Visit note: wheeled base for robot arms

The customer is a small specialist maker that sells laboratory robots through dealers. They need a battery-powered wheeled base that carries a robot arm and can drive forwards, sideways and turn, all at once. Dealers fit the arm themselves, and the arms come from several makers. Expect 150 bases a year.

What it has to do:
- Carry 80 kg, with the load's centre up to 300 mm above the mounting face.
- Travel at 0.5 m/s in any direction, and climb a 1:12 ramp fully loaded.
- Turn and change direction without limit. The arm works while the base moves, so it must roll smoothly and report how far it has gone.
- Stay within 600 x 600 mm in plan, whatever the wheels are doing, because aisles between benches are narrow. Mounting face no higher than 360 mm.
- Weigh no more than 40 kg with its battery; two people lift it from the crate.

What it has to fit:
- Arm foot plates have two rows of M5 holes, 184 mm between rows. The pitch along the rows differs from arm to arm.
- The customer's 24 V pack: 215 x 85 x 280 mm, 5 kg, 60 A, on a lead with a keyed two-pole plug. A user must change it in five minutes with the arm in place.
- Wi-Fi and Ethernet to a computer on board. Some laboratories will want to drive the motors from their own CAN controller instead.

Safety: one stop button, reached from above, must cut every drive and leave the computer running. The loaded base should then come to rest within 0.5 m on the level.

Floors are flat, dry and indoors.

Dealers want to list it near €10,000, so the works cost has to stay under €5,000. They have no wish to pay for tooling that these numbers cannot repay. Processes and suppliers are ours to choose.

## Design

**What the loads come to**

Base and pack are budgeted at 33.5 kg, so the loaded total is 113.5 kg, or 1,113 N.
- Each wheel carries 278 N. A rigid frame can rock onto two diagonal wheels, so I size for 557 N.
- I assume the tyre slips sideways at 0.6 of its load: 334 N at the floor.
- The ramp pulls back with 1,113/12 = 93 N. Rolling resistance at 2% adds 22 N.

**1. Four powered casters give motion in any direction**

Mecanum wheels need four motors instead of eight and would be cheaper. But their rollers pass the load from one to the next, which shakes a working arm, and their direction depends on all four gripping. Each of my wheels has a continuous tyre, is driven, and is steered about an axis 20 mm ahead of its axle. Because of that trail, the steering motor pushes the body sideways.

A 40 mm trail would double the sideways speed during a swing, but halve the sideways force and put the tyres 32 mm past the wall instead of 12.

**2. The wheel is 100 mm, with its motor inside**

The actuator is 56 mm across and its hub bearing 75 mm, so a 75 mm wheel cannot hold them. A 150 mm wheel lifts everything by 50 mm, to 377 mm, over the height limit. Hung outside the fork, the actuator would sweep a 93 mm radius and use 591 of the 600 mm. Inside the rim, the tyre is the outermost part, at 70 mm.

**3. One actuator type fills all eight places**

It gives 3 N m rated, 7 N m peak and 120 rpm, with encoders and CAN driver inside. One part number serves the cost aim and the dealer's spares shelf.
- Rolling: on the ramp with only two wheels gripping, each needs 115/2 × 0.05 = 2.9 N m, against 3 rated.
- Steering: twisting a 20 mm contact patch under 557 N takes about 0.6 × 557 × 0.0067 = 2.2 N m. Pushing sideways up the ramp adds 115/2 × 0.02 = 1.2 N m. The sum of 3.4 exceeds the rated 3 only while a wheel swings round, and the peak is 7.

**4. Bearings carry the load, actuators only torque**

Steering: a crossed roller bearing, 40 x 65 x 10, sits in a milled caster plate. Side force gives 334 N × 138 mm = 46 N m, and trail adds 557 × 20 mm = 11 N m at right angles, together 47 N m. Over the 52 mm roller circle that counts as 2 × 47/0.052 = 1.8 kN. Adding the 334 N across and the 557 N along the axis in full gives 2.7 kN, against a 10.6 kN rating. The actuator stands above on a turned tower and drives a C45 shaft through a keyed coupling. This stack ends 23 mm below the top frame, so a belt drive beside it would gain nothing we need.

Rolling: the wheel runs between a 60 x 75 x 7 bearing on the outboard cheek and a 6900 in the inboard one, 53.8 mm apart. Under 557 N and full side force they carry up to 645 and 533 N, against 5 kN and a static 1.27 kN. The actuator hangs on the rim and passes its torque to the cheek through four rubber bushes.

**5. The fork is bolted from milled plates**

A 20 mm crown holds a 13 mm and a 10 mm cheek, each under a 12 mm cover; overall width is 98 mm. Full side force, 334 N at axle height, pries one cheek about the crown's top edge, 76 mm above. Its two M5 screws lie 10 mm below that edge, so each needs 334 × 76/10/2 = 1.3 kN; tightened to 5 N m, each gives about 5 kN.

A casting would merge these pieces. But a die at an assumed €20,000 adds €133 to each base in the first year, for one part. Cheeks and covers are left- and right-handed; everything else is shared.

**6. Steering has no end stop**

A cable loop would have to be unwound. A four-way slip ring rated at 10 A feeds the wheel actuator, which peaks at 5.8 A. Its lead comes with the plug fitted, so shaft, clamp ring and crown have an open groove into which it is laid sideways.

**7. The frame is sawn profile between flat plates**

A welded frame needs a jig and machining afterwards. Stock 20 x 20 profile needs sawing, drilling and tapping, which suits the cost aim. Each caster's three M5 screws go up into the ends of three posts, so wheel loads enter the posts directly.

The top frame is S235 steel, 3.42 mm thick, so twelve of the deck's sixteen M3 screws thread straight into it. Floor, deck and skins are 5052 aluminium, to save mass.

**8. Slotted rails take any arm**

Fixed holes suit one arm. Two profile rails 184 mm apart take M5 nuts anywhere along their slots. Each rail is screwed through deck and top frame to a matching bearer. Half the payload at mid-span gives 392 × 477/4 = 46.8 N m; the two profiles have about 1,450 mm³ of section modulus, so the stress is 32 MPa, or 64 if the whole payload leans on one rail, against about 170 at yield. The bearers' nearest screw holes lie 70 mm off the middle, where bending is 29% less.

**9. The pack slides in from the front**

Loading from above would mean removing the arm. The bay is 240 mm wide and 120 mm high and runs from front to rear under the rails. A bent steel stop holds each end of the pack; the front one has two thumb screws. The socket is on the front left inner post, so only the front panel comes off.

**10. Controls and stop circuit**

A printed PA12 tray holds the controls 22 mm below the deck surface, with the stop button's top under the rail tops. The two stop contacts each drop the relays and contactor that feed all eight drives. The computer is on a separate rail. Dropping out also connects a 1 ohm resistor across the motor rail to brake the wheels. The motors' CAN bus runs only to the onboard computer. A selector connects the outside socket to a second channel of the computer's CAN adapter, or cuts it off.

**Making**

- Laser, with bending where needed: deck, floor, top frame, panels, corner covers, battery tray and stops.
- Saw, then drill or tap: all profiles.
- Mill 6061: caster plates, crowns, cheeks, fork covers.
- Turn, then mill or drill: towers, rims, shafts, clamp rings, couplings, and stub axles from 303 hexagon.
- Nylon powder printing: control tray, stop guard, rail caps.
- Dedicated tools: a tyre mould and a steel-rule die for the foam pads.
- Circuit board: the FR4 distribution board.
- Bought: actuators, bearings, slip rings, pack, computer, switches, electrical units, fasteners.

**Assembly and service**

1. Build each caster complete on the bench.
2. Screw cross members and lower beams to the floor and to each other, then fit boards and electrical units. Build the cage upside down and set it on the floor.
3. Bolt on the casters from below and connect the steering plugs from above.
4. Fit corner covers, battery tray and rear stop.
5. Lay in the control tray, then screw down the deck.
6. Bolt the rails from below through driver holes in floor and battery tray.
7. Insert the pack, fit its front stop, plug it in and close the panels.

**Check against the brief**

- All directions, endless turning: met.
- 80 kg: met by the sums above.
- Load centre 300 mm up: met only with the load centred in plan and the drives' push limited by the onboard computer, under an outside controller too. With the base's own mass taken at rail height, the common centre is 538 mm up, and a wheel can stand 182 mm from the middle. Tipping takes 1,113 × 182/538 = 376 N at the floor; the wheel motors at rated torque give 240 N. That leaves room for the load's centre to stand about 90 mm off the middle. At peak they give 560 N, and the steering motors can push up to 4 × 3/0.02 = 600 N sideways even at rated torque, so the controller must limit both. A laboratory's own controller may not, and a torque cap in the drivers can't: the 3.4 N m that swings a wheel makes 4 × 3.4/0.02 = 680 N when all four steer. So outside commands reach the motors only through the onboard computer, whose software must hold them to the limit; that isn't in the model yet, and has to be written and tested before release.
- 0.5 m/s: met, 12.57 rad/s × 50 mm = 0.63 m/s. While casters swing round, sideways speed is only 0.25 m/s, so a change of direction can slow the base; the customer must say if it may.
- 1:12 ramp: met with four wheels gripping, 1.4 N m of 3 each. On two, 2.9 of 3 isn't shown to be enough, as rolling resistance is assumed: it has to be measured, and the actuator's heat at that load worked out.
- Plan: met, 544 of 600 mm over the swinging tyres. Height: met, 327 of 360 mm.
- Mass: met, 33.5 of 40 kg by budget.
- Foot plates: met, rails 184 mm apart. Pack: met for size, 215 x 85 in a 240 x 120 mm bay; the XT90 socket is a guess at its plug, to be confirmed by the customer. Five-minute change: to be tested.
- Ethernet and onboard computer: met. Outside CAN controller: wired, but only by way of that computer; whether laboratories can work so is a question for the customer. Wi-Fi: to be tested, because the computer sits inside a metal body.
- Stop is reached from above, cuts all drives, computer stays on: met. Stopping distance: estimated 0.2 m, to be tested, also with the load 300 mm up, because the resistor brakes without the controller's limit.
- Smooth rolling and distance reports: encoders fitted; ride to be tested.
- Works cost: not costed; parts and labour must be priced against the €5,000 before release, and the tyre mould and pad die against 150 bases a year. The single actuator type, the stock profile and the lack of casting dies serve it.

A weak spot I don't accept:
- There is no parking brake, so holding on the ramp after a stop is missed: the loaded base creeps, at an estimated 0.2 m/s. Before release, the wheels need brakes that hold it there without power, yet don't tip it if they close at full speed. Their place has to be worked out, as the actuator fills the rim, and so has their torque. With two wheels gripping, each must hold 93/2 × 0.05 = 2.3 N m; all four, together with the brake resistor, must stay below the 376 N that tips the base. The model doesn't have these brakes.

Weak spots I accept:
- There is no suspension, so uneven floors lift a wheel.
- Steering plugs lie under the deck, so changing a caster means removing pack, arm, rails and deck.
- The control recess is unsealed and suits dry rooms only.

design.py (build123d, millimetres) builds the pieces and their assembly, and ends with product, the parts list, where each made piece names the folder of its shop programs. Its other words: bodies: what moves as one, the first standing still; joins: how the copies of a body hold; joints: a tree, each at 0 in the pose drawn; holds_by: the pair that keeps a setting, or hand, or load; rolls: how it runs on the floor; cables: drawn only; order: each copy with the way it comes from, and how far; show: about six seconds of the product at work; along: threaded on before the wire is fixed; carries: the load of its use; yearly: how many are made in a year; spec: the ratings, loads, sizes and flows of such a product; drives: what moves each axis; tools: tool points with their payload; tolerances: datums, sizes and fits that matter, by piece. Part 1 of 3:

FILE: design.py
"""A holonomic robot base on four powered casters."""

import math

from build123d import *


# ---------------------------------------------------------------- body
BODY = 520  # square in plan
BODY_R = 16
WALL_Z = 135  # lower edge of the wall
SKIN_T = 1.52  # panels, covers and battery tray: stock sheet
PLATE_T = 3.42  # deck, top frame and floor: the nearest stock sheet
SKIN_GAP = 0.6  # between the corner covers and the plates inside them
SEAM_GAP = 0.3  # beside each panel, and under the deck
SEAM = 151  # from the middle of a side to its corner covers
COVER_FLANGE = 21
PANEL_SCREW_PITCH = 140
PANEL_RELIEF = (258, 0.8)  # in the top edge of a side panel
DECK_SCREW_CORNER = 246
DECK_SCREW_EDGE = (77, 247.5)  # along the edge, across it
RAIL_X = 92
RAIL_L = 494
RAIL_SCREWS_Y = (-210, -70, 70, 210)
CAP_T, CAP_RECESS_D, CAP_RECESS, CAP_PEG = 7, 12, 4.5, 2

# T-slot profile 20 x 20, slot 6, core for M5
PROFILE, PROFILE_R, CORE_D = 20, 1, 4.2
SLOT_W, SLOT_LIP, SLOT_INSIDE, SLOT_SIDE, SLOT_DEEP = 6.2, 1.6, 11, 1.8, 6.1
SLOT_VEE = 0.3  # centre line on a slot's floor
SLOT_SINK = 6.2  # a screw head sunk to the profile's core
END_THREAD = 15

# Frame
POST_L = 122
POST_HOLE = 30  # from each end, for the corner cover
FLOOR_SCREW_X = 60
FLOOR_HOLE_D = 89  # passes a caster's tower and boss
ACCESS_D = 76  # reaches a steering actuator's plugs
FLANGE_NOTCH = 6  # passes a corner cover's flange with its nuts
STRIP_W, WINDOW_R, SIDE_WINDOW_L = 24, 6, 260
DRIVER_HOLE_D = 11  # in floor and battery tray, under each rail screw
POST_KEY, POST_KEY_NOSE, POST_KEY_PLAY = (3.2, 9, 8), (6, 1.5), 0.4  # stands in a post's slot, and keeps the post from turning
FRAME = BODY - 2 * SKIN_T
BEAM_AT = (FRAME - PROFILE) / 2
POST_AT = SEAM - PROFILE / 2
CROSS_L = FRAME - 2 * PROFILE
FLOOR_Z = WALL_Z + PLATE_T
POST_Z = FLOOR_Z + PROFILE
TOP_FRAME_Z = POST_Z + POST_L + PROFILE
LOW_BEAM_Z, HIGH_BEAM_Z = FLOOR_Z + PROFILE / 2, TOP_FRAME_Z - PROFILE / 2
WALL_H = TOP_FRAME_Z + PLATE_T - WALL_Z
SKIN_H = WALL_H - SEAM_GAP
DECK_Z = WALL_Z + WALL_H + PLATE_T  # its top

# ---------------------------------------------------------------- casters
STEER_AT = 202
TRAIL = 20
WHEEL_D = 100
AXLE_Z = WHEEL_D / 2
LEAD_IN = 0.5  # chamfer of seats and spigots
PILOT_PLAY = 0.04
GRIP_FIT = 0.04  # plugs are this much larger than their sockets

# Bought actuator, 10:1 planetary with driver and encoders
ACT_D, ACT_L = 56, 44
ACT_OUT_D, ACT_OUT_H, ACT_OUT_L = 35, 2, 10
ACT_FRONT_PCD, ACT_OUT_PCD, ACT_BACK_PCD, ACT_THREAD = 50, 27, 38, 6
ACT_SOCKET_AT = 7
PLUG_NOSE, PLUG_BODY, PLUG_EXIT = (12, 5, 6), (14, 8, 9), 7  # XT30 (2+2), angled

# Steering joint
RING_D, RING_OD, RING_B, RING_PITCH, RING_ROLLER = 40, 65, 10, 52, 3.8  # crossed roller bearing
RING_LIP, RING_LIP_D = 4, 58
CLAMP_GAP = 0.3  # tower and clamp ring bear on the bearing's rings, short of their own shoulders
BOSS_D, BOSS_H, TOWER_PCD, TOWER_THREAD = 88, 17, 77, 10
TOWER_D, TOWER_BORE, TOWER_H, TOWER_FLANGE, TOWER_TOP, TOWER_PILOT, TOWER_HOLE = 68, 60, 78, 6, 5, 2, 40
TOWER_WINDOW_D, TOWER_ACCESS_D, TOWER_PEG_D = 22, 16, 6.5
TOWER_SLOT = 10  # from the lead's window down through flange and spigot
TOWER_CLOCK = -45  # its windows lie on the body's diagonal
SHAFT_FLANGE_D, SHAFT_PILOT_D, SHAFT_PILOT_H, SHAFT_NECK_D, SHAFT_NECK_H, SHAFT_END_D, SHAFT_END_L = 46, 12, 3, 18, 10, 12, 23
SHAFT_PCD, SHAFT_DOWEL_AT = 28, 14
LEAD_AT, LEAD_GROOVE = -14, 6.5  # the wheel lead is laid into shaft, clamp ring and crown from the side, with its plug on
CLAMP_RING_T = 8
SLIP_BORE, SLIP_ROTOR_D, SLIP_D, SLIP_L, SLIP_COLLAR, SLIP_LUG = 12.7, 34, 56, 38, 6, (29, 10, 12)  # through-bore slip ring
COUPLING_D, COUPLING_FLANGE, COUPLING_LIP, COUPLING_HUB_D, COUPLING_L, COUPLING_SCREW_AT = 38, 5, 1, 20.5, 22, 15
SET_SCREW_TURN = 45  # brings the coupling's set screw in line with a window of the tower
KEY_W, KEY_L, KEY_SINK, KEY_HUB = 4, 16, 2.5, 1.8  # DIN 6885 A

CASTER_PLATE_T, CASTER_PLATE_R, CASTER_PLATE_OUT, CASTER_PLATE_IN = 6, 20, 54, 76
FORK_GAP = 3
CASTER_Z = WALL_Z - CASTER_PLATE_T
FORK_TOP = CASTER_Z - FORK_GAP
RING_Z = CASTER_Z + RING_LIP
TOWER_Z = CASTER_Z + BOSS_H + CLAMP_GAP
SPIGOT_H = TOWER_Z - RING_Z - RING_B
SLIP_Z = RING_Z + RING_B + SHAFT_NECK_H
SLIP_MID_Z = SLIP_Z + SLIP_COLLAR + SLIP_L / 2
COUPLING_Z = TOWER_Z + TOWER_H - ACT_OUT_H  # the actuator's output face
SHAFT_TOP = COUPLING_Z - 2
KEY_Z = SHAFT_TOP - 2 - KEY_L / 2

# Fork. Places along the axle count from the tyre's middle, inboard positive.
FORK_W = 60
CROWN_FROM, CROWN_TO = -23, 28
CROWN_T, CROWN_EDGE_T, CROWN_BEVEL, CROWN_GROOVE_DEEP = 20, 9, 30, 13  # bevelled at 30 degrees to front and rear
FORK_SCREW_AT, FORK_DOWEL_AT, FORK_THREAD = (18, 10), (25, 4.5), 15  # from the steering axis, and under the crown's top
DOWEL_D, DOWEL_L, DOWEL_SLIP, DOWEL_PRESS = 4, 10, 0.03, 0.02
MOTOR_CHEEK_T, MOTOR_CHEEK_R, MOTOR_CHEEK_KNEE, CHEEK_RELIEF, CHEEK_RELIEF_R = 13, 33, 94, 3, 43
MOTOR_BOSS_R, MOTOR_BOSS_H, MOTOR_BOSS_GAP, MOTOR_BOSS_EDGE = 31, 3, 0.3, 1
MOTOR_POCKET, MOTOR_CLOCK, CASE_PLAY = 5, 18, 0.5  # the actuator hangs on the rim, clear of the cheek
MOTOR_BUSH = (9, 5.5, 3)  # rubber, round the screw heads that take the actuator's torque
PLUG_WINDOW, PLUG_WINDOW_R, LEAD_WINDOW, LEAD_WINDOW_Z = (18, 12), 3.5, (16, 18), 111  # the plug passes both
ARM_R, ARM_KNEE, KNEE_R = 14, 100, 10
BEARING_CHEEK_T = 10
FORK_COVER_T, COVER_EDGE_R, LEAD_COVER_TAPER = 12, 3, 5.5
COVER_FLUTE, COVER_FLUTE_Z, COVER_FLUTE_DEEP = (24, 8), 98, 2
LEAD_POCKET, BEARING_POCKET = 4.8, 7.5
COVER_WALL, COVER_POCKET_TOP, COVER_POCKET_R, COVER_NECK = 5, 107, 3.5, (24, 10)
MOTOR_CHEEK_FROM = CROWN_FROM - MOTOR_CHEEK_T
BEARING_CHEEK_TO = CROWN_TO + BEARING_CHEEK_T
ACT_BACK = CROWN_FROM - CHEEK_RELIEF - MOTOR_POCKET
WHEEL_SEAT = ACT_BACK + ACT_L + ACT_OUT_H

# Wheel
TYRE_W, TYRE_SHOULDER_D, TYRE_RIB_W, TYRE_RIB_H = 34, 85, 2.5, 0.4
RIM_D, RIM_FROM, RIM_TO, RIM_DISH_D, RIM_DISH = 80, -25, 21.5, 70, 2.5
RIM_SEAT_D, RIM_SEAT_W, RIM_BORE, RIM_PILOT = 72, 26, 60, 1
SPOKES, SPOKE_SLOT_AT, SPOKE_SLOT_W, SPOKE_SLOT_ARC = 6, 25, 7, 30
STUB_AF, STUB_T, STUB_CORNER_D = 34.925, 7, 39  # the nearest stock hexagon
STUB_PILOT_D, STUB_PILOT_H, STUB_SHOULDER_D, STUB_END = 12, 2.5, 13, 2.5
# The wheel runs between two bearings, and each takes the thrust toward its own cheek.
BALL_D, BALL_OD, BALL_B, BALL_SEAT, BALL_LIP_D, END_PLAY = 10, 22, 6, 7.5, 19, 0.2  # bearing 6900 on the stub axle
HUB_D, HUB_OD, HUB_B = 60, 75, 7  # thin-section bearing
HUB_PRESS, HUB_SLIDE = 0.05, 0.02  # tight in the rim, also when that is warm, and sliding on the motor cheek's sleeve
HUB_PITCH, HUB_BALL = (HUB_D + HUB_OD) / 2, 4
HUB_SHOULDER_D, HUB_RELIEF_D, HUB_RELIEF = 64, 71, 1.5  # each shoulder touches one ring
CLIP_GROOVE_D, CLIP_GROOVE_W, CLIP_T = 9.6, 1.1, 1  # DIN 471 10 x 1
WEB_TO = RIM_TO - RIM_DISH
BALL_TO = CROWN_TO + BALL_SEAT - END_PLAY
SLEEVE_D, SLEEVE_BORE = HUB_D - HUB_SLIDE, ACT_D + 2 * CASE_PLAY
SLEEVE_FROM = RIM_FROM - MOTOR_CHEEK_FROM  # from the motor cheek's outer face

# ---------------------------------------------------------------- control recess
RECESS_AT, RECESS, RECESS_R, RECESS_DEEP = (-168, -18), (107, 196), 3, 22
RECESS_SCREWS = (113, 212)
TRAY_LIP, TRAY_T = 1.5, 2.5
TRAY_FLANGE, TRAY_FLANGE_T, TRAY_FLANGE_R, TRAY_BAR, TRAY_RIB = (124, 222), 3, 8, (12, 8), (3, 6)
TRAY_RIBS_Y = (-52, 25)
TRAY_EAR_AT, TRAY_EAR_W, TRAY_EAR_LAP = 75, 12, 6.5  # four ears lie on the frame, so that the deck comes off without the controls
TRAY_PANELS, TRAY_PANEL_T = [(-214, -171, 12), (-168, -116, 13.5)], 1.5  # raised on the rear wall: from, to, height
TRAY_Z = DECK_Z - RECESS_DEEP
TRAY_H = RECESS_DEEP - PLATE_T
INSERT_D, INSERT_L = 4, 4
STOP_AT, STOP_D, STOP_COLLAR, STOP_HEAD, STOP_STEM_D, STOP_RISE, STOP_TRAVEL, STOP_DEEP = (-197, -89), 22, (29.5, 11), (29, 9), 23, 38.5, 5, 47
STOP_NECK = (25, 3)
STOP_PAD, STOP_RIB_X, STOP_TERMINALS = 1, -174.5, (5, 14)  # the tray is thicker under the stop button
GUARD_D, GUARD_TOP_D, GUARD_BORE, GUARD_H, GUARD_BASE, GUARD_NOTCH, GUARD_NOTCH_R = 41, 37.5, 33, 40, 2.5, (23, 14), 5
BUTTON_AT, BUTTON_D, BUTTON_HEAD_D, BUTTON_L, BUTTON_TRAVEL = (-200, 8), 16, 18, 30, 2
BUTTON_BOSS_D, BUTTON_BOSS_H = 27, 12
CHARGE_AT, CHARGE_D, CHARGE_HEAD_D, CHARGE_L = (-198, 45), 12, 17, 14
ISOLATOR_AT, ISOLATOR_FLANGE, ISOLATOR_D, ISOLATOR_L, ISOLATOR_SCREWS, ISOLATOR_STUDS = (-152, -16), (64, 16, 4.5), 28, 34, 54, 14
ISOLATOR_FLANGE_BACK = 9
KNOB_D, KNOB_H, KNOB_RING_D, KNOB_KEY = 36, 8, 22, (8, 12, 10)
KNOB_STEM, KNOB_COLLAR, KNOB_RING_BORE = (12, 11), (16, 3), 6
HASP_D, HASP_ROOT, HASP_TIP, HASP_L, HASP_HOOK, HASP_Z = 2.5, 22, 17, 27, 4, 2.5
HASP_CLASP, HASP_TAB = (15, 8, 4.5), (15, 6, 3)
SELECTOR_AT, SELECTOR, SELECTOR_SWING = (-177.5, 56), (17, 25, 5), 20
CAN_AT, CAN_SOCKET = (-160, 57), (12, 11, 6)
LAN_AT, LAN_SOCKET = (-136, 62), (21, 27, 2)
SCREEN_AT, SCREEN = (-147, -76), (52, 40, 2.5)
SNAP_RIM, SNAP_DEEP, PANEL_PLAY = 1.5, 16, 0.3

# ---------------------------------------------------------------- supply and boards
BAY_W, BAY_L, BAY_SIDE, BAY_SCREW_X = 240, 515, 40, 113
PACK, PACK_R, PACK_EDGE_R, PACK_LEAD_X = (215, 280, 85), 8, 3, -80
PACK_PLUG, PACK_NOSE, PACK_POLES = (21, 10, 20), (19, 8, 10), 11  # XT90
PACK_SOCKET, PACK_SOCKET_SCREWS, PACK_SOCKET_Z = (24, 14, 22), 34, 232  # on the front face of the front left inner post
PAD, PAD_R, PAD_X = (30, 395, 5), 5, 68  # from the tray's mouth to the rear stop
PACK_STOP_T, PACK_STOP_W, PACK_STOP_FOOT, PACK_STOP_SCREW = 2.28, 100, 45, (30, 22)
PACK_STOP_LIP, PACK_STOP_FLARE = 20, 10  # over the pack, flared by 10 degrees
PACK_STOP_WING, PACK_STOP_WING_Z, PACK_STOP_PLAY = 25, (8, 38), 0.5  # beside the pack
PACK_Z = POST_Z + SKIN_T + PAD[2]
STANDOFF_D, STANDOFF_H = 4.2, 12
BOARD_Z = WALL_Z + STANDOFF_H
BOARD_AT, BOARD, BOARD_R, BOARD_HOLE_D = (-184, 0), (104, 160, 1.6), 3, 3.2
BOARD_HOLES = [(x, y) for x in (-47, 47) for y in (-75, 0, 75)]
BOARD_PLUGS = {"feed": (-22, 69), "contactor": (-4, 69), "motors": (2, 0), "minus": (-16, 0), "panel": (-36, 40), "charge": (-13, 31),
               "converter": (-43.5, 52), "coil": (-46, 22), "computer": (-47, -26), "brake": (-31, -73.5), "bus": (35, -66)}
TERMINALS, TERMINAL_H = ("feed", "contactor", "motors", "minus"), 10  # M5 screw terminals for ring lugs
CORNER_PLUGS, CORNER_CAN = [(29, y) for y in (-51, -17, 17, 51)], 12  # power plugs, and how far their CAN plugs stand beside them
COMPUTER_AT, COMPUTER = (192, 0), (85, 56, 1.6)
COMPUTER_HOLES = [(x, y) for x in (-19, 39) for y in (-24.5, 24.5)]  # 58 x 49
COMPUTER_PORTS_Y, COMPUTER_PORT = (-18, 0, 18), (18, 15, 14)
UNIT_X, UNIT_SCREWS, UNIT_EAR, UNIT_STUDS = 201, 60, (5, 14, 3), 26  # the units on the cross members
FUSE_HOLDER, CONTACTOR, CONVERTER, ADAPTER, RESISTOR = (44, 22, 20), (46, 32, 44), (48, 40, 22), (48, 24, 16), (50, 16, 16)
STUD_D, STUD_H = 6, 10
CLIP_Z, CLIP_OUT, CLIP_EYE = 190, 7, 6
FLOOR_CLIP, FLOOR_CLIP_X = (12, 10, 9), 85
LANES = {"front": CORNER_PLUGS[0][1], "converter": -39, "screen": COMPUTER_PORTS_Y[0], "lan": 26, "can": 38, "sense": -7, "rear": CORNER_PLUGS[-1][1]}  # cables under the battery tray

# ---------------------------------------------------------------- fasteners
PITCH = {2.5: 0.45, 3: 0.5, 4: 0.7, 5: 0.8}
CLEAR = {2.5: 2.7, 3: 3.4, 4: 4.5, 5: 5.5}
COUNTERBORE = {3: (6, 3.5), 4: (8, 4.5), 5: (9, 5.5)}
COUNTERSINK = {3: (3.4, 6.72), 5: (6.6, 11.2)}  # hole, mouth: ISO 10642
CLINCH_HOLE = 5.4

UP = (Align.CENTER, Align.CENTER, Align.MIN)
DOWN = (Align.CENTER, Align.CENTER, Align.MAX)
CUT = Mode.SUBTRACT


# ================================================================ patterns and features
def polar(pcd, count, start=0):
    return [(pcd / 2 * math.cos(a), pcd / 2 * math.sin(a)) for a in (math.radians(start + 360 * i / count) for i in range(count))]


def four(x, y):
    return [(-x, -y), (x, -y), (x, y), (-x, y)]


def eight(a, b):
    return four(a, b) + four(b, a)


def at_z(points, z):
    return [(x, y, z) for x, y in points]


def facing(point, way, x_dir=None):
    """A place whose z axis points that way."""
    return Plane(point, x_dir=x_dir or ((0, 1, 0) if abs(way[0]) > 0.9 else (1, 0, 0)), z_dir=way).location


def bore(d, depth):
    """A flat-bottomed hole, down from each current location."""
    Cylinder(d / 2, depth, align=DOWN, mode=CUT)


def lead_in(d, size=LEAD_IN):
    Cone(d / 2, d / 2 + size, size, align=DOWN, mode=CUT)


def drill_depth(d, thread):
    return thread + 4 * PITCH[d]


def tapped(d, thread):
    bore(d, thread)
    bore(d - PITCH[d], drill_depth(d, thread))


def countersunk(d):
    hole, mouth = COUNTERSINK[d]
    bore(hole, PLATE_T)
    lead_in(hole, (mouth - hole) / 2)


def round_corners(section, *bends):
    """Rounds a sheet's section; each bend is a list of corners and their radius."""
    for corners, radius in bends:
        fillet([v for v in section.vertices() if any(math.dist((v.X, v.Y), c) < 0.01 for c in corners)], radius)


def turned(points, mode=Mode.ADD):
    """Revolves an outline of (radius, z) about the z axis."""
    with BuildSketch(Plane.XZ) as half:
        Polygon(*points, align=None)
    revolve(half.sketch, axis=Axis.Z, mode=mode)


POSTS = eight(POST_AT, BEAM_AT)
INNER_POSTS = four(POST_AT, POST_AT)
DECK_SCREWS = four(DECK_SCREW_CORNER, DECK_SCREW_CORNER) + eight(*DECK_SCREW_EDGE)
TRAY_SCREWS = [(RECESS_AT[0] + x, RECESS_AT[1] + y) for x, y in four(RECESS_SCREWS[0] / 2, RECESS_SCREWS[1] / 2)]
RAIL_SCREWS = [(x, y) for x in (-RAIL_X, RAIL_X) for y in RAIL_SCREWS_Y]
PANEL_SCREWS = [(x, z) for z in (LOW_BEAM_Z, HIGH_BEAM_Z) for x in (-PANEL_SCREW_PITCH, 0, PANEL_SCREW_PITCH)]
FLOOR_SCREWS = four(FLOOR_SCREW_X, RAIL_X) + four(FLOOR_SCREW_X, BEAM_AT)
INNER_KEYS = four(POST_AT - (PROFILE - POST_KEY[0]) / 2, POST_AT)
BAY_SCREWS = four(BAY_SCREW_X, RAIL_X)
PACK_STOP_SCREWS = four(PACK_STOP_SCREW[0], PACK[1] / 2 + PACK_STOP_SCREW[1])
BOARD_POSTS = [(BOARD_AT[0] + x, BOARD_AT[1] + y) for x, y in BOARD_HOLES]
COMPUTER_POSTS = [(COMPUTER_AT[0] + x, COMPUTER_AT[1] + y) for x, y in COMPUTER_HOLES]
CASTER_SCREWS = [(x - STEER_AT, y - STEER_AT) for x, y in ((POST_AT, BEAM_AT), (BEAM_AT, POST_AT), (POST_AT, POST_AT))]
TOWER_SCREWS = polar(TOWER_PCD, 6, TOWER_CLOCK)
CROWN_SCREWS = polar(SHAFT_PCD, 4, 45)
OUTPUT_SCREWS = polar(ACT_OUT_PCD, 6)
MOTOR_SCREWS = polar(ACT_BACK_PCD, 4, MOTOR_CLOCK)
# Cheeks and covers are drawn about the axle: x to the rear, y up.
FORK_SCREWS, FORK_DOWELS = ([(side * y - TRAIL, FORK_TOP - under - AXLE_Z) for side in (-1, 1)] for y, under in (FORK_SCREW_AT, FORK_DOWEL_AT))
COVER_SCREWS_Z = (POST_Z + POST_HOLE, POST_Z + POST_L - POST_HOLE)


# ================================================================ frame
def profile_section():
    half, under = PROFILE / 2, PROFILE / 2 - SLOT_LIP
    floor = (SLOT_INSIDE / 2 - (SLOT_DEEP - SLOT_LIP - SLOT_SIDE), half - SLOT_DEEP)
    flank = [(SLOT_W / 2, half), (SLOT_W / 2, under), (SLOT_INSIDE / 2, under), (SLOT_INSIDE / 2, under - SLOT_SIDE), floor, (2 * SLOT_VEE, floor[1])]
    with BuildSketch() as section:
        RectangleRounded(PROFILE, PROFILE, PROFILE_R)
        with PolarLocations(0, 4):
            Polygon(*flank[::-1], *[(-x, y) for x, y in flank], (0, floor[1] - SLOT_VEE), align=None, mode=CUT)
        Circle(CORE_D / 2, mode=CUT)
    return section.sketch


def tapped_profile(length):
    """Along z about its middle, with M5 in both ends of its core."""
    with BuildPart() as bar:
        extrude(profile_section(), amount=length / 2, both=True)
        with Locations(*[facing((0, 0, end * length / 2), (0, 0, end)) for end in (-1, 1)]):
            bore(5, END_THREAD)
    return bar.part


def make_rail():
    return tapped_profile(RAIL_L)


def make_cross_member():
    return tapped_profile(CROSS_L)


def make_rail_bearer():
    """Under a rail, along z; +x is its underside."""
    with BuildPart() as bearer:
        add(tapped_profile(CROSS_L))
        with Locations(*[facing((PROFILE / 2, 0, y), (1, 0, 0)) for y in RAIL_SCREWS_Y]):
            bore(CLEAR[5], PROFILE)
            bore(COUNTERBORE[5][0], SLOT_SINK)
    return bearer.part


def make_inner_post():
    return tapped_profile(POST_L + 2 * PROFILE)


def make_post():
    with BuildPart() as post:
        add(tapped_profile(POST_L))
        with Locations(*[facing((PROFILE / 2, 0, end * (POST_L / 2 - POST_HOLE)), (1, 0, 0)) for end in (-1, 1)]):
            bore(CLEAR[4], PROFILE)
            bore(COUNTERBORE[4][0], SLOT_SINK)
    return post.part


def make_side_beam():
    """Along z; +x is its outer face."""
    with BuildPart() as beam:
        extrude(profile_section(), amount=SEAM, both=True)
        with Locations(*[facing((0, PROFILE / 2, end * POST_AT), (0, 1, 0)) for end in (-1, 1)]):  # to the posts
            bore(CLEAR[5], PROFILE)
        with Locations(*[facing((PROFILE / 2, 0, end * RAIL_X), (1, 0, 0)) for end in (-1, 1)]):  # to the cross members
            bore(CLEAR[5], PROFILE)
            bore(COUNTERBORE[5][0], SLOT_SINK)
    return beam.part


def frame_outline():
    """Outline of floor and top frame, notched for the corner covers' flanges and slotted for the inner posts' keys."""
    size = FRAME - 2 * SKIN_GAP
    along, depth = SEAM - SKIN_GAP + FLANGE_NOTCH / 2, 2 * (COVER_FLANGE + 1)
    with BuildSketch() as outline:
        RectangleRounded(size, size, BODY_R - SKIN_T - SKIN_GAP)
        with Locations(*four(along, BODY / 2)):
            RectangleRounded(FLANGE_NOTCH, depth, 1, mode=CUT)
        with Locations(*four(BODY / 2, along)):
            RectangleRounded(depth, FLANGE_NOTCH, 1, mode=CUT)
        with Locations(*INNER_KEYS):
            RectangleRounded(POST_KEY[0] + POST_KEY_PLAY, POST_KEY_NOSE[0] + POST_KEY_PLAY, 0.5, mode=CUT)
    return outline.sketch


def floor_flat():
    with BuildSketch() as flat:
        add(frame_outline())
        with Locations(*four(STEER_AT, STEER_AT)):
            Circle(FLOOR_HOLE_D / 2, mode=CUT)
        with Locations(*POSTS, *INNER_POSTS):
            Circle(CLEAR[5] / 2, mode=CUT)
        with Locations(*FLOOR_SCREWS):
            Circle(CLEAR[4] / 2, mode=CUT)
        with Locations(*RAIL_SCREWS):
            Circle(DRIVER_HOLE_D / 2, mode=CUT)
    return flat.sketch


def make_floor():
    with BuildPart() as floor:
        extrude(floor_flat(), amount=PLATE_T)
        with Locations(*at_z(BOARD_POSTS + COMPUTER_POSTS, PLATE_T)):
            bore(STANDOFF_D, PLATE_T)
    return floor.part


def tray_ears(play=0):
    """A strip through each pair of the control tray's ears, from the left beam to the left rail bearer."""
    left, right = PROFILE / 2 - BEAM_AT - TRAY_EAR_LAP, TRAY_EAR_LAP - RAIL_X - PROFILE / 2
    with BuildSketch() as ears:
        with Locations(((left + right) / 2, RECESS_AT[1])), GridLocations(0, 2 * TRAY_EAR_AT, 1, 2):
            RectangleRounded(right - left + 2 * play, TRAY_EAR_W + 2 * play, 2 + play)
    return ears.sketch


def top_frame_flat():
    inside, strip, notches = BEAM_AT - STRIP_W / 2, RAIL_X + STRIP_W / 2, tray_ears(PANEL_PLAY)
    with BuildSketch() as flat:
        add(frame_outline())
        RectangleRounded(2 * RAIL_X - STRIP_W, 2 * inside, WINDOW_R, mode=CUT)
        with GridLocations(inside + strip, 0, 2, 1):
            RectangleRounded(inside - strip, SIDE_WINDOW_L, WINDOW_R, mode=CUT)
        with Locations(*four(STEER_AT, STEER_AT)):
            Circle(ACCESS_D / 2, mode=CUT)
        add(notches, mode=CUT)
        with Locations(*RAIL_SCREWS):
            Circle(CLEAR[5] / 2, mode=CUT)
    return flat.sketch


def make_top_frame():
    with BuildPart() as frame:
        extrude(top_frame_flat(), amount=PLATE_T)
        with Locations(*at_z(POSTS + INNER_POSTS, PLATE_T)):
            countersunk(5)
        with Locations(*at_z(DECK_SCREWS, PLATE_T)):
            bore(3, PLATE_T)  # M3
    return frame.part


# ================================================================ skin
def deck_flat():
    with BuildSketch() as flat:
        RectangleRounded(BODY, BODY, BODY_R)
        with Locations(RECESS_AT):
            RectangleRounded(*RECESS, RECESS_R, mode=CUT)
        with Locations(*RAIL_SCREWS):
            Circle(CLEAR[5] / 2, mode=CUT)
    return flat.sketch


def make_deck():
    with BuildPart() as deck:
        extrude(deck_flat(), amount=PLATE_T)
        with Locations(*at_z(DECK_SCREWS + TRAY_SCREWS, PLATE_T)):
            countersunk(3)
    return deck.part


def side_panel_flat():
    with BuildSketch() as flat:
        RectangleRounded(2 * (SEAM - SEAM_GAP), SKIN_H, 0.5, align=(Align.CENTER, Align.MIN))
        with Locations((0, SKIN_H)):
            RectangleRounded(PANEL_RELIEF[0], 2 * PANEL_RELIEF[1], 0.5, mode=CUT)
        with Locations(*[(x, z - WALL_Z) for x, z in PANEL_SCREWS]):
            Circle(CLEAR[4] / 2, mode=CUT)
    return flat.sketch


def make_side_panel():
    with BuildPart() as panel:
        extrude(side_panel_flat(), amount=SKIN_T)
    return panel.part


def make_corner_cover():
    """The corner at +x +y, about the body's middle; its flanges lie against the posts."""
    out, tip, t = BODY / 2, BODY / 2 - COVER_FLANGE, SKIN_T
    with BuildPart() as cover:
        with BuildSketch() as section:
            Polygon((SEAM, tip), (SEAM + t, tip), (SEAM + t, out - t), (out - t, out - t), (out - t, SEAM + t), (tip, SEAM + t),
                    (tip, SEAM), (out, SEAM), (out, out), (SEAM, out), align=None)
            round_corners(section, ([(out, out)], BODY_R), ([(out - t, out - t)], BODY_R - t),
                          ([(SEAM, out), (out, SEAM)], 2 * t), ([(SEAM + t, out - t), (out - t, SEAM + t)], t))
        extrude(amount=SKIN_H)
        for z in COVER_SCREWS_Z:
            with Locations(facing((SEAM + t, BEAM_AT, z - WALL_Z), (1, 0, 0)), facing((BEAM_AT, SEAM + t, z - WALL_Z), (0, 1, 0))):
                bore(CLINCH_HOLE, t)
    return cover.part


def make_rail_cap():
    with BuildPart() as cap:
        with BuildSketch():
            RectangleRounded(PROFILE, PROFILE, PROFILE_R)
        extrude(amount=CAP_T)
        chamfer(cap.edges().group_by(Axis.Z)[-1], 0.5)
        with GridLocations(PROFILE - 6, 0, 2, 1):  # pegs in the rail's side slots
            Box(3, SLOT_W - 0.8, CAP_PEG, align=DOWN)
        with Locations((0, 0, CAP_T)):
            bore(CLEAR[5], CAP_T)
            bore(CAP_RECESS_D, CAP_RECESS)
    return cap.part


def in_tray(point):
    return (point[0] - RECESS_AT[0], point[1] - RECESS_AT[1])


SNAP_INS = {"selector": (SELECTOR_AT, SELECTOR), "can": (CAN_AT, CAN_SOCKET), "lan": (LAN_AT, LAN_SOCKET), "screen": (SCREEN_AT, SCREEN)}
ISOLATOR_HOLES = [(ISOLATOR_AT[0] + side * ISOLATOR_SCREWS / 2, ISOLATOR_AT[1] + ISOLATOR_FLANGE_BACK) for side in (-1, 1)]


def make_control_tray():
    """About the middle of the recess, with the top of its floor at z = 0."""
    wide, long = (size - 2 * TRAY_LIP for size in RECESS)
    ears = tray_ears().moved(Pos(*in_tray((0, 0)), TRAY_H))
    with BuildPart() as tray:
        with BuildSketch(Plane.XY.offset(TRAY_H)):
            RectangleRounded(wide + 2 * TRAY_T, long + 2 * TRAY_T, RECESS_R + TRAY_T)
        extrude(amount=-TRAY_H - TRAY_T)
        with BuildSketch(Plane.XY.offset(TRAY_H)):
            RectangleRounded(*TRAY_FLANGE, TRAY_FLANGE_R)
        extrude(amount=-TRAY_FLANGE_T)
        with BuildSketch(Plane.XY.offset(TRAY_H)):  # end bars for the inserts
            RectangleRounded(*TRAY_FLANGE, TRAY_FLANGE_R)
            Rectangle(TRAY_FLANGE[0], TRAY_FLANGE[1] - 2 * TRAY_BAR[0], mode=CUT)
        extrude(amount=-TRAY_BAR[1])
        extrude(ears, amount=PLATE_T, dir=(0, 0, -1))
        with BuildSketch():
            RectangleRounded(wide, long, RECESS_R)
        extrude(amount=TRAY_H, mode=CUT)
        for left, right, high in TRAY_PANELS:
            with Locations((left - RECESS_AT[0], long / 2)):
                Box(right - left, TRAY_PANEL_T, high, align=(Align.MIN, Align.MAX, Align.MIN))
        with Locations(*[(0, y - RECESS_AT[1], -TRAY_T) for y in TRAY_RIBS_Y]):
            Box(wide, *TRAY_RIB, align=DOWN)
        rib_x, rib_y = in_tray((STOP_RIB_X, TRAY_RIBS_Y[0]))
        with Locations((rib_x, rib_y, -TRAY_T)):
            Box(rib_x + wide / 2, rib_y + long / 2, STOP_PAD, align=(Align.MAX, Align.MAX, Align.MAX))
            Box(TRAY_RIB[0], rib_y + long / 2, TRAY_RIB[1], align=(Align.CENTER, Align.MAX, Align.MAX))
        with Locations(in_tray(BUTTON_AT)):
            Cylinder(BUTTON_BOSS_D / 2, BUTTON_BOSS_H, align=UP)
        with Locations((*in_tray(BUTTON_AT), BUTTON_BOSS_H)):
            bore(BUTTON_D + PANEL_PLAY, BUTTON_BOSS_H + TRAY_T)
        with Locations(*map(in_tray, ISOLATOR_HOLES)):
            Cylinder(2.5 * INSERT_D / 2, TRAY_BAR[1], align=DOWN)
        with Locations(*map(in_tray, ISOLATOR_HOLES), *at_z(map(in_tray, TRAY_SCREWS), TRAY_H)):
            bore(INSERT_D, INSERT_L + 2.5)
        for point, d in ((STOP_AT, STOP_D), (CHARGE_AT, CHARGE_D), (ISOLATOR_AT, ISOLATOR_D)):
            with Locations(in_tray(point)):
                bore(d + PANEL_PLAY, TRAY_T + STOP_PAD)
        for point, size in SNAP_INS.values():
            with Locations(in_tray(point)):
                Box(size[0] - 2 * SNAP_RIM + PANEL_PLAY, size[1] - 2 * SNAP_RIM + PANEL_PLAY, TRAY_T, align=DOWN, mode=CUT)
    return tray.part


def make_stop_guard():
    with BuildPart() as guard:
        Cone(GUARD_D / 2, GUARD_TOP_D / 2, GUARD_H, align=UP)
        with Locations((0, 0, GUARD_H)):
            bore(GUARD_BORE, GUARD_H - GUARD_BASE)
            bore(STOP_D + PANEL_PLAY, GUARD_H)
        fillet(guard.edges().group_by(Axis.Z)[-1], 0.8)
        with BuildSketch(Plane.XZ):  # two notches, for the finger and thumb that twist the button free
            with Locations((0, GUARD_H)):
                RectangleRounded(GUARD_NOTCH[0], 2 * GUARD_NOTCH[1], GUARD_NOTCH_R)
        extrude(amount=GUARD_D, both=True, mode=CUT)
    return guard.part


# ================================================================ steering joint
def caster_plate_outline():
    with BuildSketch() as outline:
        with Locations(((CASTER_PLATE_OUT - CASTER_PLATE_IN) / 2,) * 2):
            RectangleRounded(CASTER_PLATE_OUT + CASTER_PLATE_IN, CASTER_PLATE_OUT + CASTER_PLATE_IN, CASTER_PLATE_R)
    return outline.sketch


def make_caster_plate():
    with BuildPart() as plate:
        extrude(caster_plate_outline(), amount=CASTER_PLATE_T)
        Cylinder(BOSS_D / 2, BOSS_H, align=UP)
        chamfer(plate.edges().group_by(Axis.Z)[-1], LEAD_IN)
        with Locations((0, 0, BOSS_H)):
            bore(RING_LIP_D, BOSS_H)
            bore(RING_OD, BOSS_H - RING_LIP)  # H7 seat of the crossed roller bearing
            lead_in(RING_OD)
        with Locations(*at_z(TOWER_SCREWS, BOSS_H)):
            tapped(4, TOWER_THREAD)
        with Locations(*at_z(CASTER_SCREWS, CASTER_PLATE_T)):
            bore(CLEAR[5], CASTER_PLATE_T)
    return plate.part


def make_motor_tower():
    """Stands on its flange; the spigot under it clamps the bearing's outer ring."""
    spigot, pilot, top, c = (RING_OD - PILOT_PLAY) / 2, (ACT_D + PILOT_PLAY) / 2, TOWER_H + TOWER_PILOT, LEAD_IN
    with BuildPart() as tower:
        turned([(TOWER_BORE / 2, -SPIGOT_H), (spigot - c, -SPIGOT_H), (spigot, c - SPIGOT_H), (spigot, 0), (BOSS_D / 2 - c, 0), (BOSS_D / 2, c),
                (BOSS_D / 2, TOWER_FLANGE - c), (BOSS_D / 2 - c, TOWER_FLANGE), (TOWER_D / 2, TOWER_FLANGE), (TOWER_D / 2, top - c), (TOWER_D / 2 - c, top),
                (pilot + c, top), (pilot, top - c), (pilot, TOWER_H), (TOWER_HOLE / 2, TOWER_H), (TOWER_HOLE / 2, TOWER_H - TOWER_TOP), (TOWER_BORE / 2, TOWER_H - TOWER_TOP)])
        with Locations(*at_z(polar(TOWER_PCD, 6), TOWER_FLANGE)):
            bore(CLEAR[4], TOWER_FLANGE)
        with Locations(*at_z(polar(ACT_FRONT_PCD, 6), TOWER_H)):
            bore(CLEAR[3], TOWER_TOP)
        with Locations(facing((0, TOWER_D / 2, SLIP_MID_Z - TOWER_Z), (0, 1, 0))):  # for the slip ring's lead
            bore(TOWER_WINDOW_D, TOWER_D)
        with Locations((0, 0, SLIP_MID_Z - TOWER_Z)):  # lets the tower down over that lead
            Box(TOWER_SLOT, BOSS_D, TOWER_H, align=(Align.CENTER, Align.MIN, Align.MAX), mode=CUT)
        with PolarLocations(0, 4), Locations(facing((0, TOWER_D / 2, COUPLING_Z - COUPLING_SCREW_AT - TOWER_Z), (0, 1, 0))):  # for the hex key
            bore(TOWER_ACCESS_D, TOWER_D / 2)
        with Locations(facing((TOWER_D / 2, 0, SLIP_MID_Z - TOWER_Z), (1, 0, 0))):  # keeps the slip ring's stator from turning, and lets it float
            bore(TOWER_PEG_D, TOWER_D / 2)
    return tower.part


def shaft_steps():
    """Diameter and top of each step of the steering shaft, from the flange's underside."""
    return [(d, z - FORK_TOP) for d, z in ((SHAFT_FLANGE_D, RING_Z), (RING_D, RING_Z + RING_B - CLAMP_GAP), (SHAFT_NECK_D - PILOT_PLAY, SLIP_Z),
                                           (SLIP_BORE - PILOT_PLAY, SHAFT_TOP - SHAFT_END_L), (SHAFT_END_D - PILOT_PLAY / 2, SHAFT_TOP))]


def shaft_outline():
    pilot, c = (SHAFT_PILOT_D - PILOT_PLAY) / 2, 0.3
    points, z = [(0, -SHAFT_PILOT_H), (pilot - c, -SHAFT_PILOT_H), (pilot, c - SHAFT_PILOT_H), (pilot, 0)], 0
    for d, top in shaft_steps():
        points += [(d / 2, z), (d / 2, top - c), (d / 2 - c, top)]
        z = top
    return points + [(0, z)]


def lead_groove(z):
    """The wheel lead's groove at a height, open toward -x."""
    with BuildSketch(Plane.XY.offset(z)) as groove:
        SlotCenterPoint((-SHAFT_FLANGE_D / 2, 0), (LEAD_AT, 0), LEAD_GROOVE)
    return groove.sketch


def make_steering_shaft():
    head = RING_Z + RING_B - FORK_TOP
    with BuildPart() as shaft:
        turned(shaft_outline())
        with Locations(*at_z(CROWN_SCREWS, head)):
            bore(CLEAR[5], head)
        extrude(lead_groove(head), amount=head, dir=(0, 0, -1), mode=CUT)
        with Locations((SHAFT_DOWEL_AT, 0, head)):
            bore(DOWEL_D + DOWEL_SLIP, head)
        with BuildSketch(Plane.YZ.offset(SHAFT_END_D / 2 - KEY_SINK)):  # keyway
            with Locations((0, KEY_Z - FORK_TOP)):
                SlotOverall(KEY_L, KEY_W, rotation=90)
        extrude(amount=KEY_SINK, mode=CUT)
    return shaft.part


def make_clamp_ring():
    with BuildPart() as ring:
        Cylinder(SHAFT_FLANGE_D / 2, CLAMP_RING_T, align=UP)
        with Locations((0, 0, CLAMP_RING_T)):
            bore(SHAFT_NECK_D, CLAMP_RING_T)
        chamfer(ring.edges().group_by(Axis.Z)[0], 0.3)
        with Locations(*at_z(CROWN_SCREWS, CLAMP_RING_T)):
            bore(5, CLAMP_RING_T)  # M5
        extrude(lead_groove(0), amount=CLAMP_RING_T, dir=(0, 0, 1), mode=CUT)
    return ring.part


def make_coupling():
    """Hangs from the actuator's output face at z = 0."""
    hub, pilot, inside, c = COUPLING_HUB_D / 2, (ACT_OUT_D + PILOT_PLAY) / 2, SHAFT_END_D / 2, LEAD_IN
    with BuildPart() as coupling:
        turned([(inside, 0), (inside, c - COUPLING_L), (inside + c, -COUPLING_L), (hub - c, -COUPLING_L), (hub, c - COUPLING_L), (hub, -COUPLING_FLANGE),
                (COUPLING_D / 2, -COUPLING_FLANGE), (COUPLING_D / 2, COUPLING_LIP), (pilot, COUPLING_LIP), (pilot, 0)])
        Box(inside + KEY_HUB, KEY_W, COUPLING_L, align=(Align.MIN, Align.CENTER, Align.MAX), mode=CUT)
        with Locations(*OUTPUT_SCREWS):
            bore(CLEAR[3], COUPLING_FLANGE)
        with Locations(Rot(0, 0, SET_SCREW_TURN) * facing((0, hub, -COUPLING_SCREW_AT), (0, 1, 0))):
            bore(4, hub)  # M4 set screw
    return coupling.part


# ================================================================ fork
def crown_ends(y, under):
    """A pair of places on each of the crown's end faces, facing out."""
    return [facing((x, side * y, -under), (way, 0, 0)) for x, way in ((CROWN_FROM, -1), (CROWN_TO, 1)) for side in (-1, 1)]


def make_fork_crown():
    """Hangs from the steering shaft's flange at z = 0; x is the way of the axle."""
    half, keel = FORK_W / 2, FORK_W / 2 - (CROWN_T - CROWN_EDGE_T) / math.tan(math.radians(CROWN_BEVEL))
    with BuildPart() as crown:
        with BuildSketch(Plane.YZ.offset(CROWN_FROM)):
            Polygon((-half, 0), (-half, -CROWN_EDGE_T), (-keel, -CROWN_T), (keel, -CROWN_T), (half, -CROWN_EDGE_T), (half, 0), align=None)
        extrude(amount=CROWN_TO - CROWN_FROM)
        bore(SHAFT_PILOT_D, CROWN_T)
        lead_in(SHAFT_PILOT_D)
        with Locations(*[facing((x, y, -CROWN_T), (0, 0, -1)) for x, y in CROWN_SCREWS]):
            bore(CLEAR[5], CROWN_T)
            bore(*COUNTERBORE[5])
        extrude(lead_groove(0), amount=CROWN_GROOVE_DEEP, dir=(0, 0, -1), mode=CUT)
        with Locations(*crown_ends(*FORK_SCREW_AT)):
            tapped(5, FORK_THREAD)
        with Locations(Pos(SHAFT_DOWEL_AT, 0), *crown_ends(*FORK_DOWEL_AT)):
            bore(DOWEL_D - DOWEL_PRESS, DOWEL_L / 2 + 1)
            bore(DOWEL_D - 0.2, DOWEL_L / 2 + 2)
    return crown.part


def tangent(point, radius, side):
    """Where a line from the point touches a circle about the origin."""
    angle = math.atan2(point[1], point[0]) + side * math.acos(radius / math.hypot(*point))
    return (radius * math.cos(angle), radius * math.sin(angle))


def cheek_outline(radius, knee_z):
    """Upright under the crown's front edge, then raked back to a round end about the axle."""
    front, rear, top = -FORK_W / 2 - TRAIL, FORK_W / 2 - TRAIL, FORK_TOP - AXLE_Z
    knee = (front, knee_z - AXLE_Z)
    with BuildSketch() as outline:
        with BuildLine():
            Polyline(tangent((rear, top), radius, -1), (rear, top), (front, top), knee, tangent(knee, radius, 1))
            ThreePointArc(tangent(knee, radius, 1), (0, -radius), tangent((rear, top), radius, -1))
        make_face()
        fillet(outline.vertices().sort_by_distance((*knee, 0))[0], KNEE_R)
    return outline.sketch


def motor_boss_outline():
    """The round boss on the motor cheek, notched for the fork cover."""
    notch = offset(cheek_outline(ARM_R, ARM_KNEE), MOTOR_BOSS_GAP)
    with BuildSketch() as boss:
        Circle(MOTOR_BOSS_R)
        add(notch, mode=CUT)
    return boss.sketch


def motor_cheek_windows():
    with BuildSketch() as windows:
        with PolarLocations(ACT_SOCKET_AT, 1, 90 + MOTOR_CLOCK):
            RectangleRounded(*PLUG_WINDOW, PLUG_WINDOW_R, rotation=90)
        with Locations((-TRAIL, LEAD_WINDOW_Z - AXLE_Z)):
            RectangleRounded(*LEAD_WINDOW, PLUG_WINDOW_R)
    return windows.sketch


def make_motor_cheek_left():
    """Its outer face at z = 0, the wheel toward +z; its sleeve carries the hub bearing."""
    relief, floor, top, c = MOTOR_CHEEK_T - CHEEK_RELIEF, ACT_BACK - CASE_PLAY - MOTOR_CHEEK_FROM, SLEEVE_FROM + HUB_B, LEAD_IN
    with BuildPart() as cheek:
        extrude(cheek_outline(MOTOR_CHEEK_R, MOTOR_CHEEK_KNEE), amount=MOTOR_CHEEK_T, dir=(0, 0, 1))
        extrude(motor_boss_outline(), amount=MOTOR_BOSS_H, dir=(0, 0, -1))
        edge = MOTOR_BOSS_R - MOTOR_BOSS_EDGE
        turned([(edge, -MOTOR_BOSS_H), (MOTOR_BOSS_R + MOTOR_BOSS_EDGE, -MOTOR_BOSS_H), (MOTOR_BOSS_R + MOTOR_BOSS_EDGE, 2 * MOTOR_BOSS_EDGE - MOTOR_BOSS_H)], CUT)
        with Locations((0, 0, MOTOR_CHEEK_T)):
            bore(2 * CHEEK_RELIEF_R, CHEEK_RELIEF)  # clears the rim
        turned([(0, relief), (HUB_SHOULDER_D / 2, relief), (HUB_SHOULDER_D / 2, SLEEVE_FROM), (SLEEVE_D / 2, SLEEVE_FROM), (SLEEVE_D / 2, top - c), (SLEEVE_D / 2 - c, top), (0, top)])
        with Locations((0, 0, top)):
            bore(SLEEVE_BORE, top - floor)
        extrude(motor_cheek_windows(), amount=MOTOR_CHEEK_T, dir=(0, 0, 1), mode=CUT)
        with Locations(*at_z(MOTOR_SCREWS, floor)):
            bore(MOTOR_BUSH[0], MOTOR_BUSH[2])
        with Locations(*at_z(FORK_SCREWS, MOTOR_CHEEK_T)):
            bore(CLEAR[5], MOTOR_CHEEK_T)
        with Locations(*at_z(FORK_DOWELS, MOTOR_CHEEK_T)):
            bore(DOWEL_D + DOWEL_SLIP, MOTOR_CHEEK_T)
    return cheek.part

def make_motor_cheek_right():
    return mirror(make_motor_cheek_left(), Plane.YZ)


def make_bearing_cheek_right():
    """Its outer face at z = 0, the wheel toward +z."""
    with BuildPart() as cheek:
        extrude(cheek_outline(ARM_R, ARM_KNEE), amount=BEARING_CHEEK_T, dir=(0, 0, 1))
        with Locations((0, 0, BEARING_CHEEK_T)):
            bore(BALL_LIP_D, BEARING_CHEEK_T)
            bore(BALL_OD, BALL_SEAT)  # H7 seat of the 6900 bearing
            lead_in(BALL_OD)
        with Locations(*at_z(FORK_SCREWS, BEARING_CHEEK_T)):
            bore(CLEAR[5], BEARING_CHEEK_T)
        with Locations(*at_z(FORK_DOWELS, BEARING_CHEEK_T)):
            bore(DOWEL_D + DOWEL_SLIP, BEARING_CHEEK_T)
    return cheek.part


def make_bearing_cheek_left():
    return mirror(make_bearing_cheek_right(), Plane.YZ)


def cover_pocket_outline():
    inside = offset(cheek_outline(ARM_R, ARM_KNEE), -COVER_WALL, kind=Kind.INTERSECTION)
    with BuildSketch() as pocket:
        add(inside)
        with Locations((0, COVER_POCKET_TOP - AXLE_Z)):
            Rectangle(2 * FORK_W, FORK_W, align=(Align.CENTER, Align.MIN), mode=CUT)
        fillet(pocket.vertices().group_by(Axis.Y)[-1], COVER_POCKET_R)
        with Locations((-TRAIL, COVER_POCKET_TOP - AXLE_Z)):  # up between the screws, to the cheek's window
            SlotOverall(*COVER_NECK, rotation=90)
    return pocket.sketch


def fork_cover(pocket):
    """Its hollow face at z = 0, its outer face toward -z."""
    with BuildPart() as cover:
        extrude(cheek_outline(ARM_R, ARM_KNEE), amount=FORK_COVER_T, dir=(0, 0, -1))
        extrude(cover_pocket_outline(), amount=pocket, dir=(0, 0, -1), mode=CUT)
        with Locations(*[facing((x, y, -FORK_COVER_T), (0, 0, -1)) for x, y in FORK_SCREWS]):
            bore(CLEAR[5], FORK_COVER_T)
            bore(*COUNTERBORE[5])
    return cover.part


def make_lead_cover_left():
    """Outboard, over the wheel lead and its plug; it thins from the knee down to the axle."""
    knee = ARM_KNEE - AXLE_Z
    with BuildPart() as cover:
        add(fork_cover(LEAD_POCKET))
        with Locations(Location((0, knee, -FORK_COVER_T), (-LEAD_COVER_TAPER, 0, 0))):
            Box(3 * FORK_W, 2 * knee, FORK_COVER_T, align=(Align.CENTER, Align.MAX, Align.MAX), mode=CUT)
    return cover.part


def make_lead_cover_right():
    return mirror(make_lead_cover_left(), Plane.YZ)


def cover_flute():
    with BuildSketch() as flute:
        with Locations((-TRAIL, COVER_FLUTE_Z - AXLE_Z)):
            SlotOverall(*COVER_FLUTE, rotation=90)
    return flute.sketch


def make_bearing_cover_right():
    """Inboard; it closes the wheel bearing's seat."""
    with BuildPart() as cover:
        add(fork_cover(BEARING_POCKET))
        rim = cover.faces().sort_by(Axis.Z)[0].outer_wire().edges()
        fillet(rim.sort_by(Axis.Y)[:-1], COVER_EDGE_R)
        extrude(cover_flute().moved(Pos(0, 0, -FORK_COVER_T)), amount=COVER_FLUTE_DEEP, dir=(0, 0, 1), mode=CUT)
    return cover.part


def make_bearing_cover_left():
    return mirror(make_bearing_cover_right(), Plane.YZ)


# ================================================================ wheel
def spoke_slots():
    with BuildSketch() as slots:
        for i in range(SPOKES):
            SlotArc(CenterArc((0, 0), SPOKE_SLOT_AT, 360 * (i + 0.5) / SPOKES - SPOKE_SLOT_ARC / 2, SPOKE_SLOT_ARC, mode=Mode.PRIVATE), SPOKE_SLOT_W)
    return slots.sketch


def rim_bore():
    """From the open end to the actuator's output face: hub bearing's seat, relief, bore and pilot."""
    hub, relief, inside, pilot, c = (HUB_OD - HUB_PRESS) / 2, HUB_RELIEF_D / 2, RIM_BORE / 2, (ACT_OUT_D + PILOT_PLAY) / 2, LEAD_IN
    shoulder, web = RIM_FROM + HUB_B, WHEEL_SEAT - RIM_PILOT
    return [(hub + c, RIM_FROM), (hub, RIM_FROM + c), (hub, shoulder), (relief, shoulder), (relief, shoulder + HUB_RELIEF), (inside + c, shoulder + HUB_RELIEF),
            (inside, shoulder + HUB_RELIEF + c), (inside, web), (pilot, web), (pilot, WHEEL_SEAT)]


def make_rim():
    r, seat, half, c = RIM_D / 2, RIM_SEAT_D / 2, RIM_SEAT_W / 2, LEAD_IN
    with BuildPart() as rim:
        turned([(r - 2 * c, RIM_FROM), (r, RIM_FROM + 2 * c), (r, -half), (seat, -half), (seat, half), (r, half),
                (r, RIM_TO - 2 * c), (r - 2 * c, RIM_TO), (RIM_DISH_D / 2 + 2 * c, RIM_TO), (RIM_DISH_D / 2, RIM_TO - 2 * c), (RIM_DISH_D / 2, WEB_TO),
                (STUB_PILOT_D / 2 + c, WEB_TO), (STUB_PILOT_D / 2, WEB_TO - c), (STUB_PILOT_D / 2, WHEEL_SEAT), *rim_bore()[::-1]])
        extrude(spoke_slots(), amount=RIM_TO, dir=(0, 0, 1), mode=CUT)
        with Locations(*at_z(OUTPUT_SCREWS, WEB_TO)):
            bore(CLEAR[3], WEB_TO)
    return rim.part


def make_tyre():
    half, key, tread = TYRE_W / 2, RIM_SEAT_W / 2, WHEEL_D / 2 - TYRE_RIB_H
    with BuildPart() as tyre:
        with BuildSketch(Plane.XZ):
            with BuildLine():
                Polyline((TYRE_SHOULDER_D / 2, -half + 0.5), (RIM_D / 2, -half), (RIM_D / 2, -key), (RIM_SEAT_D / 2, -key),
                         (RIM_SEAT_D / 2, key), (RIM_D / 2, key), (RIM_D / 2, half), (TYRE_SHOULDER_D / 2, half - 0.5))
                ThreePointArc((TYRE_SHOULDER_D / 2, half - 0.5), (tread, 0), (TYRE_SHOULDER_D / 2, -half + 0.5))
            make_face()
            with Locations((WHEEL_D / 2, 0)):
                Rectangle(3 * TYRE_RIB_H, TYRE_RIB_W, align=(Align.MAX, Align.CENTER))
        revolve(axis=Axis.Z)
    return tyre.part


def stub_outline():
    """From the pilot to the journal's end; z = 0 lies on the rim's web."""
    pilot, groove, c = (STUB_PILOT_D - PILOT_PLAY) / 2, BALL_TO - WEB_TO, 0.3
    return [(0, -STUB_PILOT_H), (pilot - c, -STUB_PILOT_H), (pilot, c - STUB_PILOT_H), (pilot, 0), (STUB_CORNER_D / 2, 0), (STUB_CORNER_D / 2, STUB_T),
            (STUB_SHOULDER_D / 2, STUB_T), (STUB_SHOULDER_D / 2, groove - BALL_B), (BALL_D / 2, groove - BALL_B),
            (BALL_D / 2, groove + STUB_END - c), (BALL_D / 2 - c, groove + STUB_END), (0, groove + STUB_END)]


def make_stub_axle():
    with BuildPart() as stub:
        turned(stub_outline())
        with BuildSketch():
            RegularPolygon(STUB_AF / 2, 6, major_radius=False)
        extrude(amount=STUB_AF, both=True, mode=Mode.INTERSECT)
        with BuildSketch(Plane.XY.offset(BALL_TO - WEB_TO)):  # circlip groove
            Circle(BALL_D)
            Circle(CLIP_GROOVE_D / 2, mode=CUT)
        extrude(amount=CLIP_GROOVE_W, mode=CUT)
        with Locations(*at_z(OUTPUT_SCREWS, STUB_T)):
            bore(CLEAR[3], STUB_T)
            bore(*COUNTERBORE[3])
    return stub.part


# ================================================================ battery bay and board
def make_battery_tray():
    t = SKIN_T
    with BuildPart() as tray:
        with BuildSketch(Plane.XZ):
            RectangleRounded(BAY_W + 2 * t, 3 * BAY_SIDE, 2 * t, align=(Align.CENTER, Align.MIN))
            with Locations((0, t)):
                RectangleRounded(BAY_W, 3 * BAY_SIDE, t, align=(Align.CENTER, Align.MIN), mode=CUT)
            Rectangle(2 * BAY_W, BAY_SIDE, align=(Align.CENTER, Align.MIN), mode=Mode.INTERSECT)
        extrude(amount=BAY_L / 2, both=True)
        with Locations(*at_z(BAY_SCREWS, t)):
            bore(CLEAR[4], t)
        with Locations(*at_z(PACK_STOP_SCREWS, t)):
            bore(CLINCH_HOLE, t)
        with Locations(*at_z(RAIL_SCREWS, t)):
            bore(DRIVER_HOLE_D, t)
    return tray.part


def make_battery_stop():
    """Stands on the tray at z = 0, against the pack's end at y = 0; its lip and wings reach over and round the pack, toward -y."""
    t, r, flare = PACK_STOP_T, PACK_EDGE_R, math.radians(PACK_STOP_FLARE)
    knee, rise, wide = PAD[2] + PACK[2] - r, math.tan(math.pi / 4 - flare / 2), PACK[0] / 2 + PACK_STOP_PLAY
    inner, outer = (0, knee + r * rise), (t, knee + (r + t) * rise)
    tip = (-PACK_STOP_LIP * math.cos(flare), inner[1] + PACK_STOP_LIP * math.sin(flare))
    with BuildPart() as stop:
        with BuildSketch(Plane.YZ) as section:
            Polygon((0, 0), (PACK_STOP_FOOT, 0), (PACK_STOP_FOOT, t), (t, t), outer, (tip[0] + t * math.sin(flare), tip[1] + t * math.cos(flare)), tip, inner, align=None)
            round_corners(section, ([(t, t), inner], r), ([(0, 0), outer], r + t))
        extrude(amount=PACK_STOP_W / 2, both=True)
        with BuildSketch(Plane.XY.offset(PACK_STOP_WING_Z[0])) as wings:
            half = [(wide, 0), (wide, -PACK_STOP_WING), (wide + t, -PACK_STOP_WING), (wide + t, t)]
            Polygon(*half, *[(-x, y) for x, y in half[::-1]], align=None)
            round_corners(wings, ([(wide, 0), (-wide, 0)], r), ([(wide + t, t), (-wide - t, t)], r + t))
        extrude(amount=PACK_STOP_WING_Z[1] - PACK_STOP_WING_Z[0])
        with Locations((0, PACK_STOP_SCREW[1], t)), GridLocations(2 * PACK_STOP_SCREW[0], 0, 2, 1):
            bore(CLEAR[4], t)
    return stop.part


def make_battery_pad():
    with BuildPart() as pad:
        with BuildSketch():
            RectangleRounded(*PAD[:2], PAD_R)
        extrude(amount=PAD[2])
    return pad.part


def make_distribution_board():
    with BuildPart() as board:
        with BuildSketch():
            RectangleRounded(*BOARD[:2], BOARD_R)
            with Locations(*BOARD_HOLES):
                Circle(BOARD_HOLE_D / 2, mode=CUT)
        extrude(amount=BOARD[2])
    return board.part
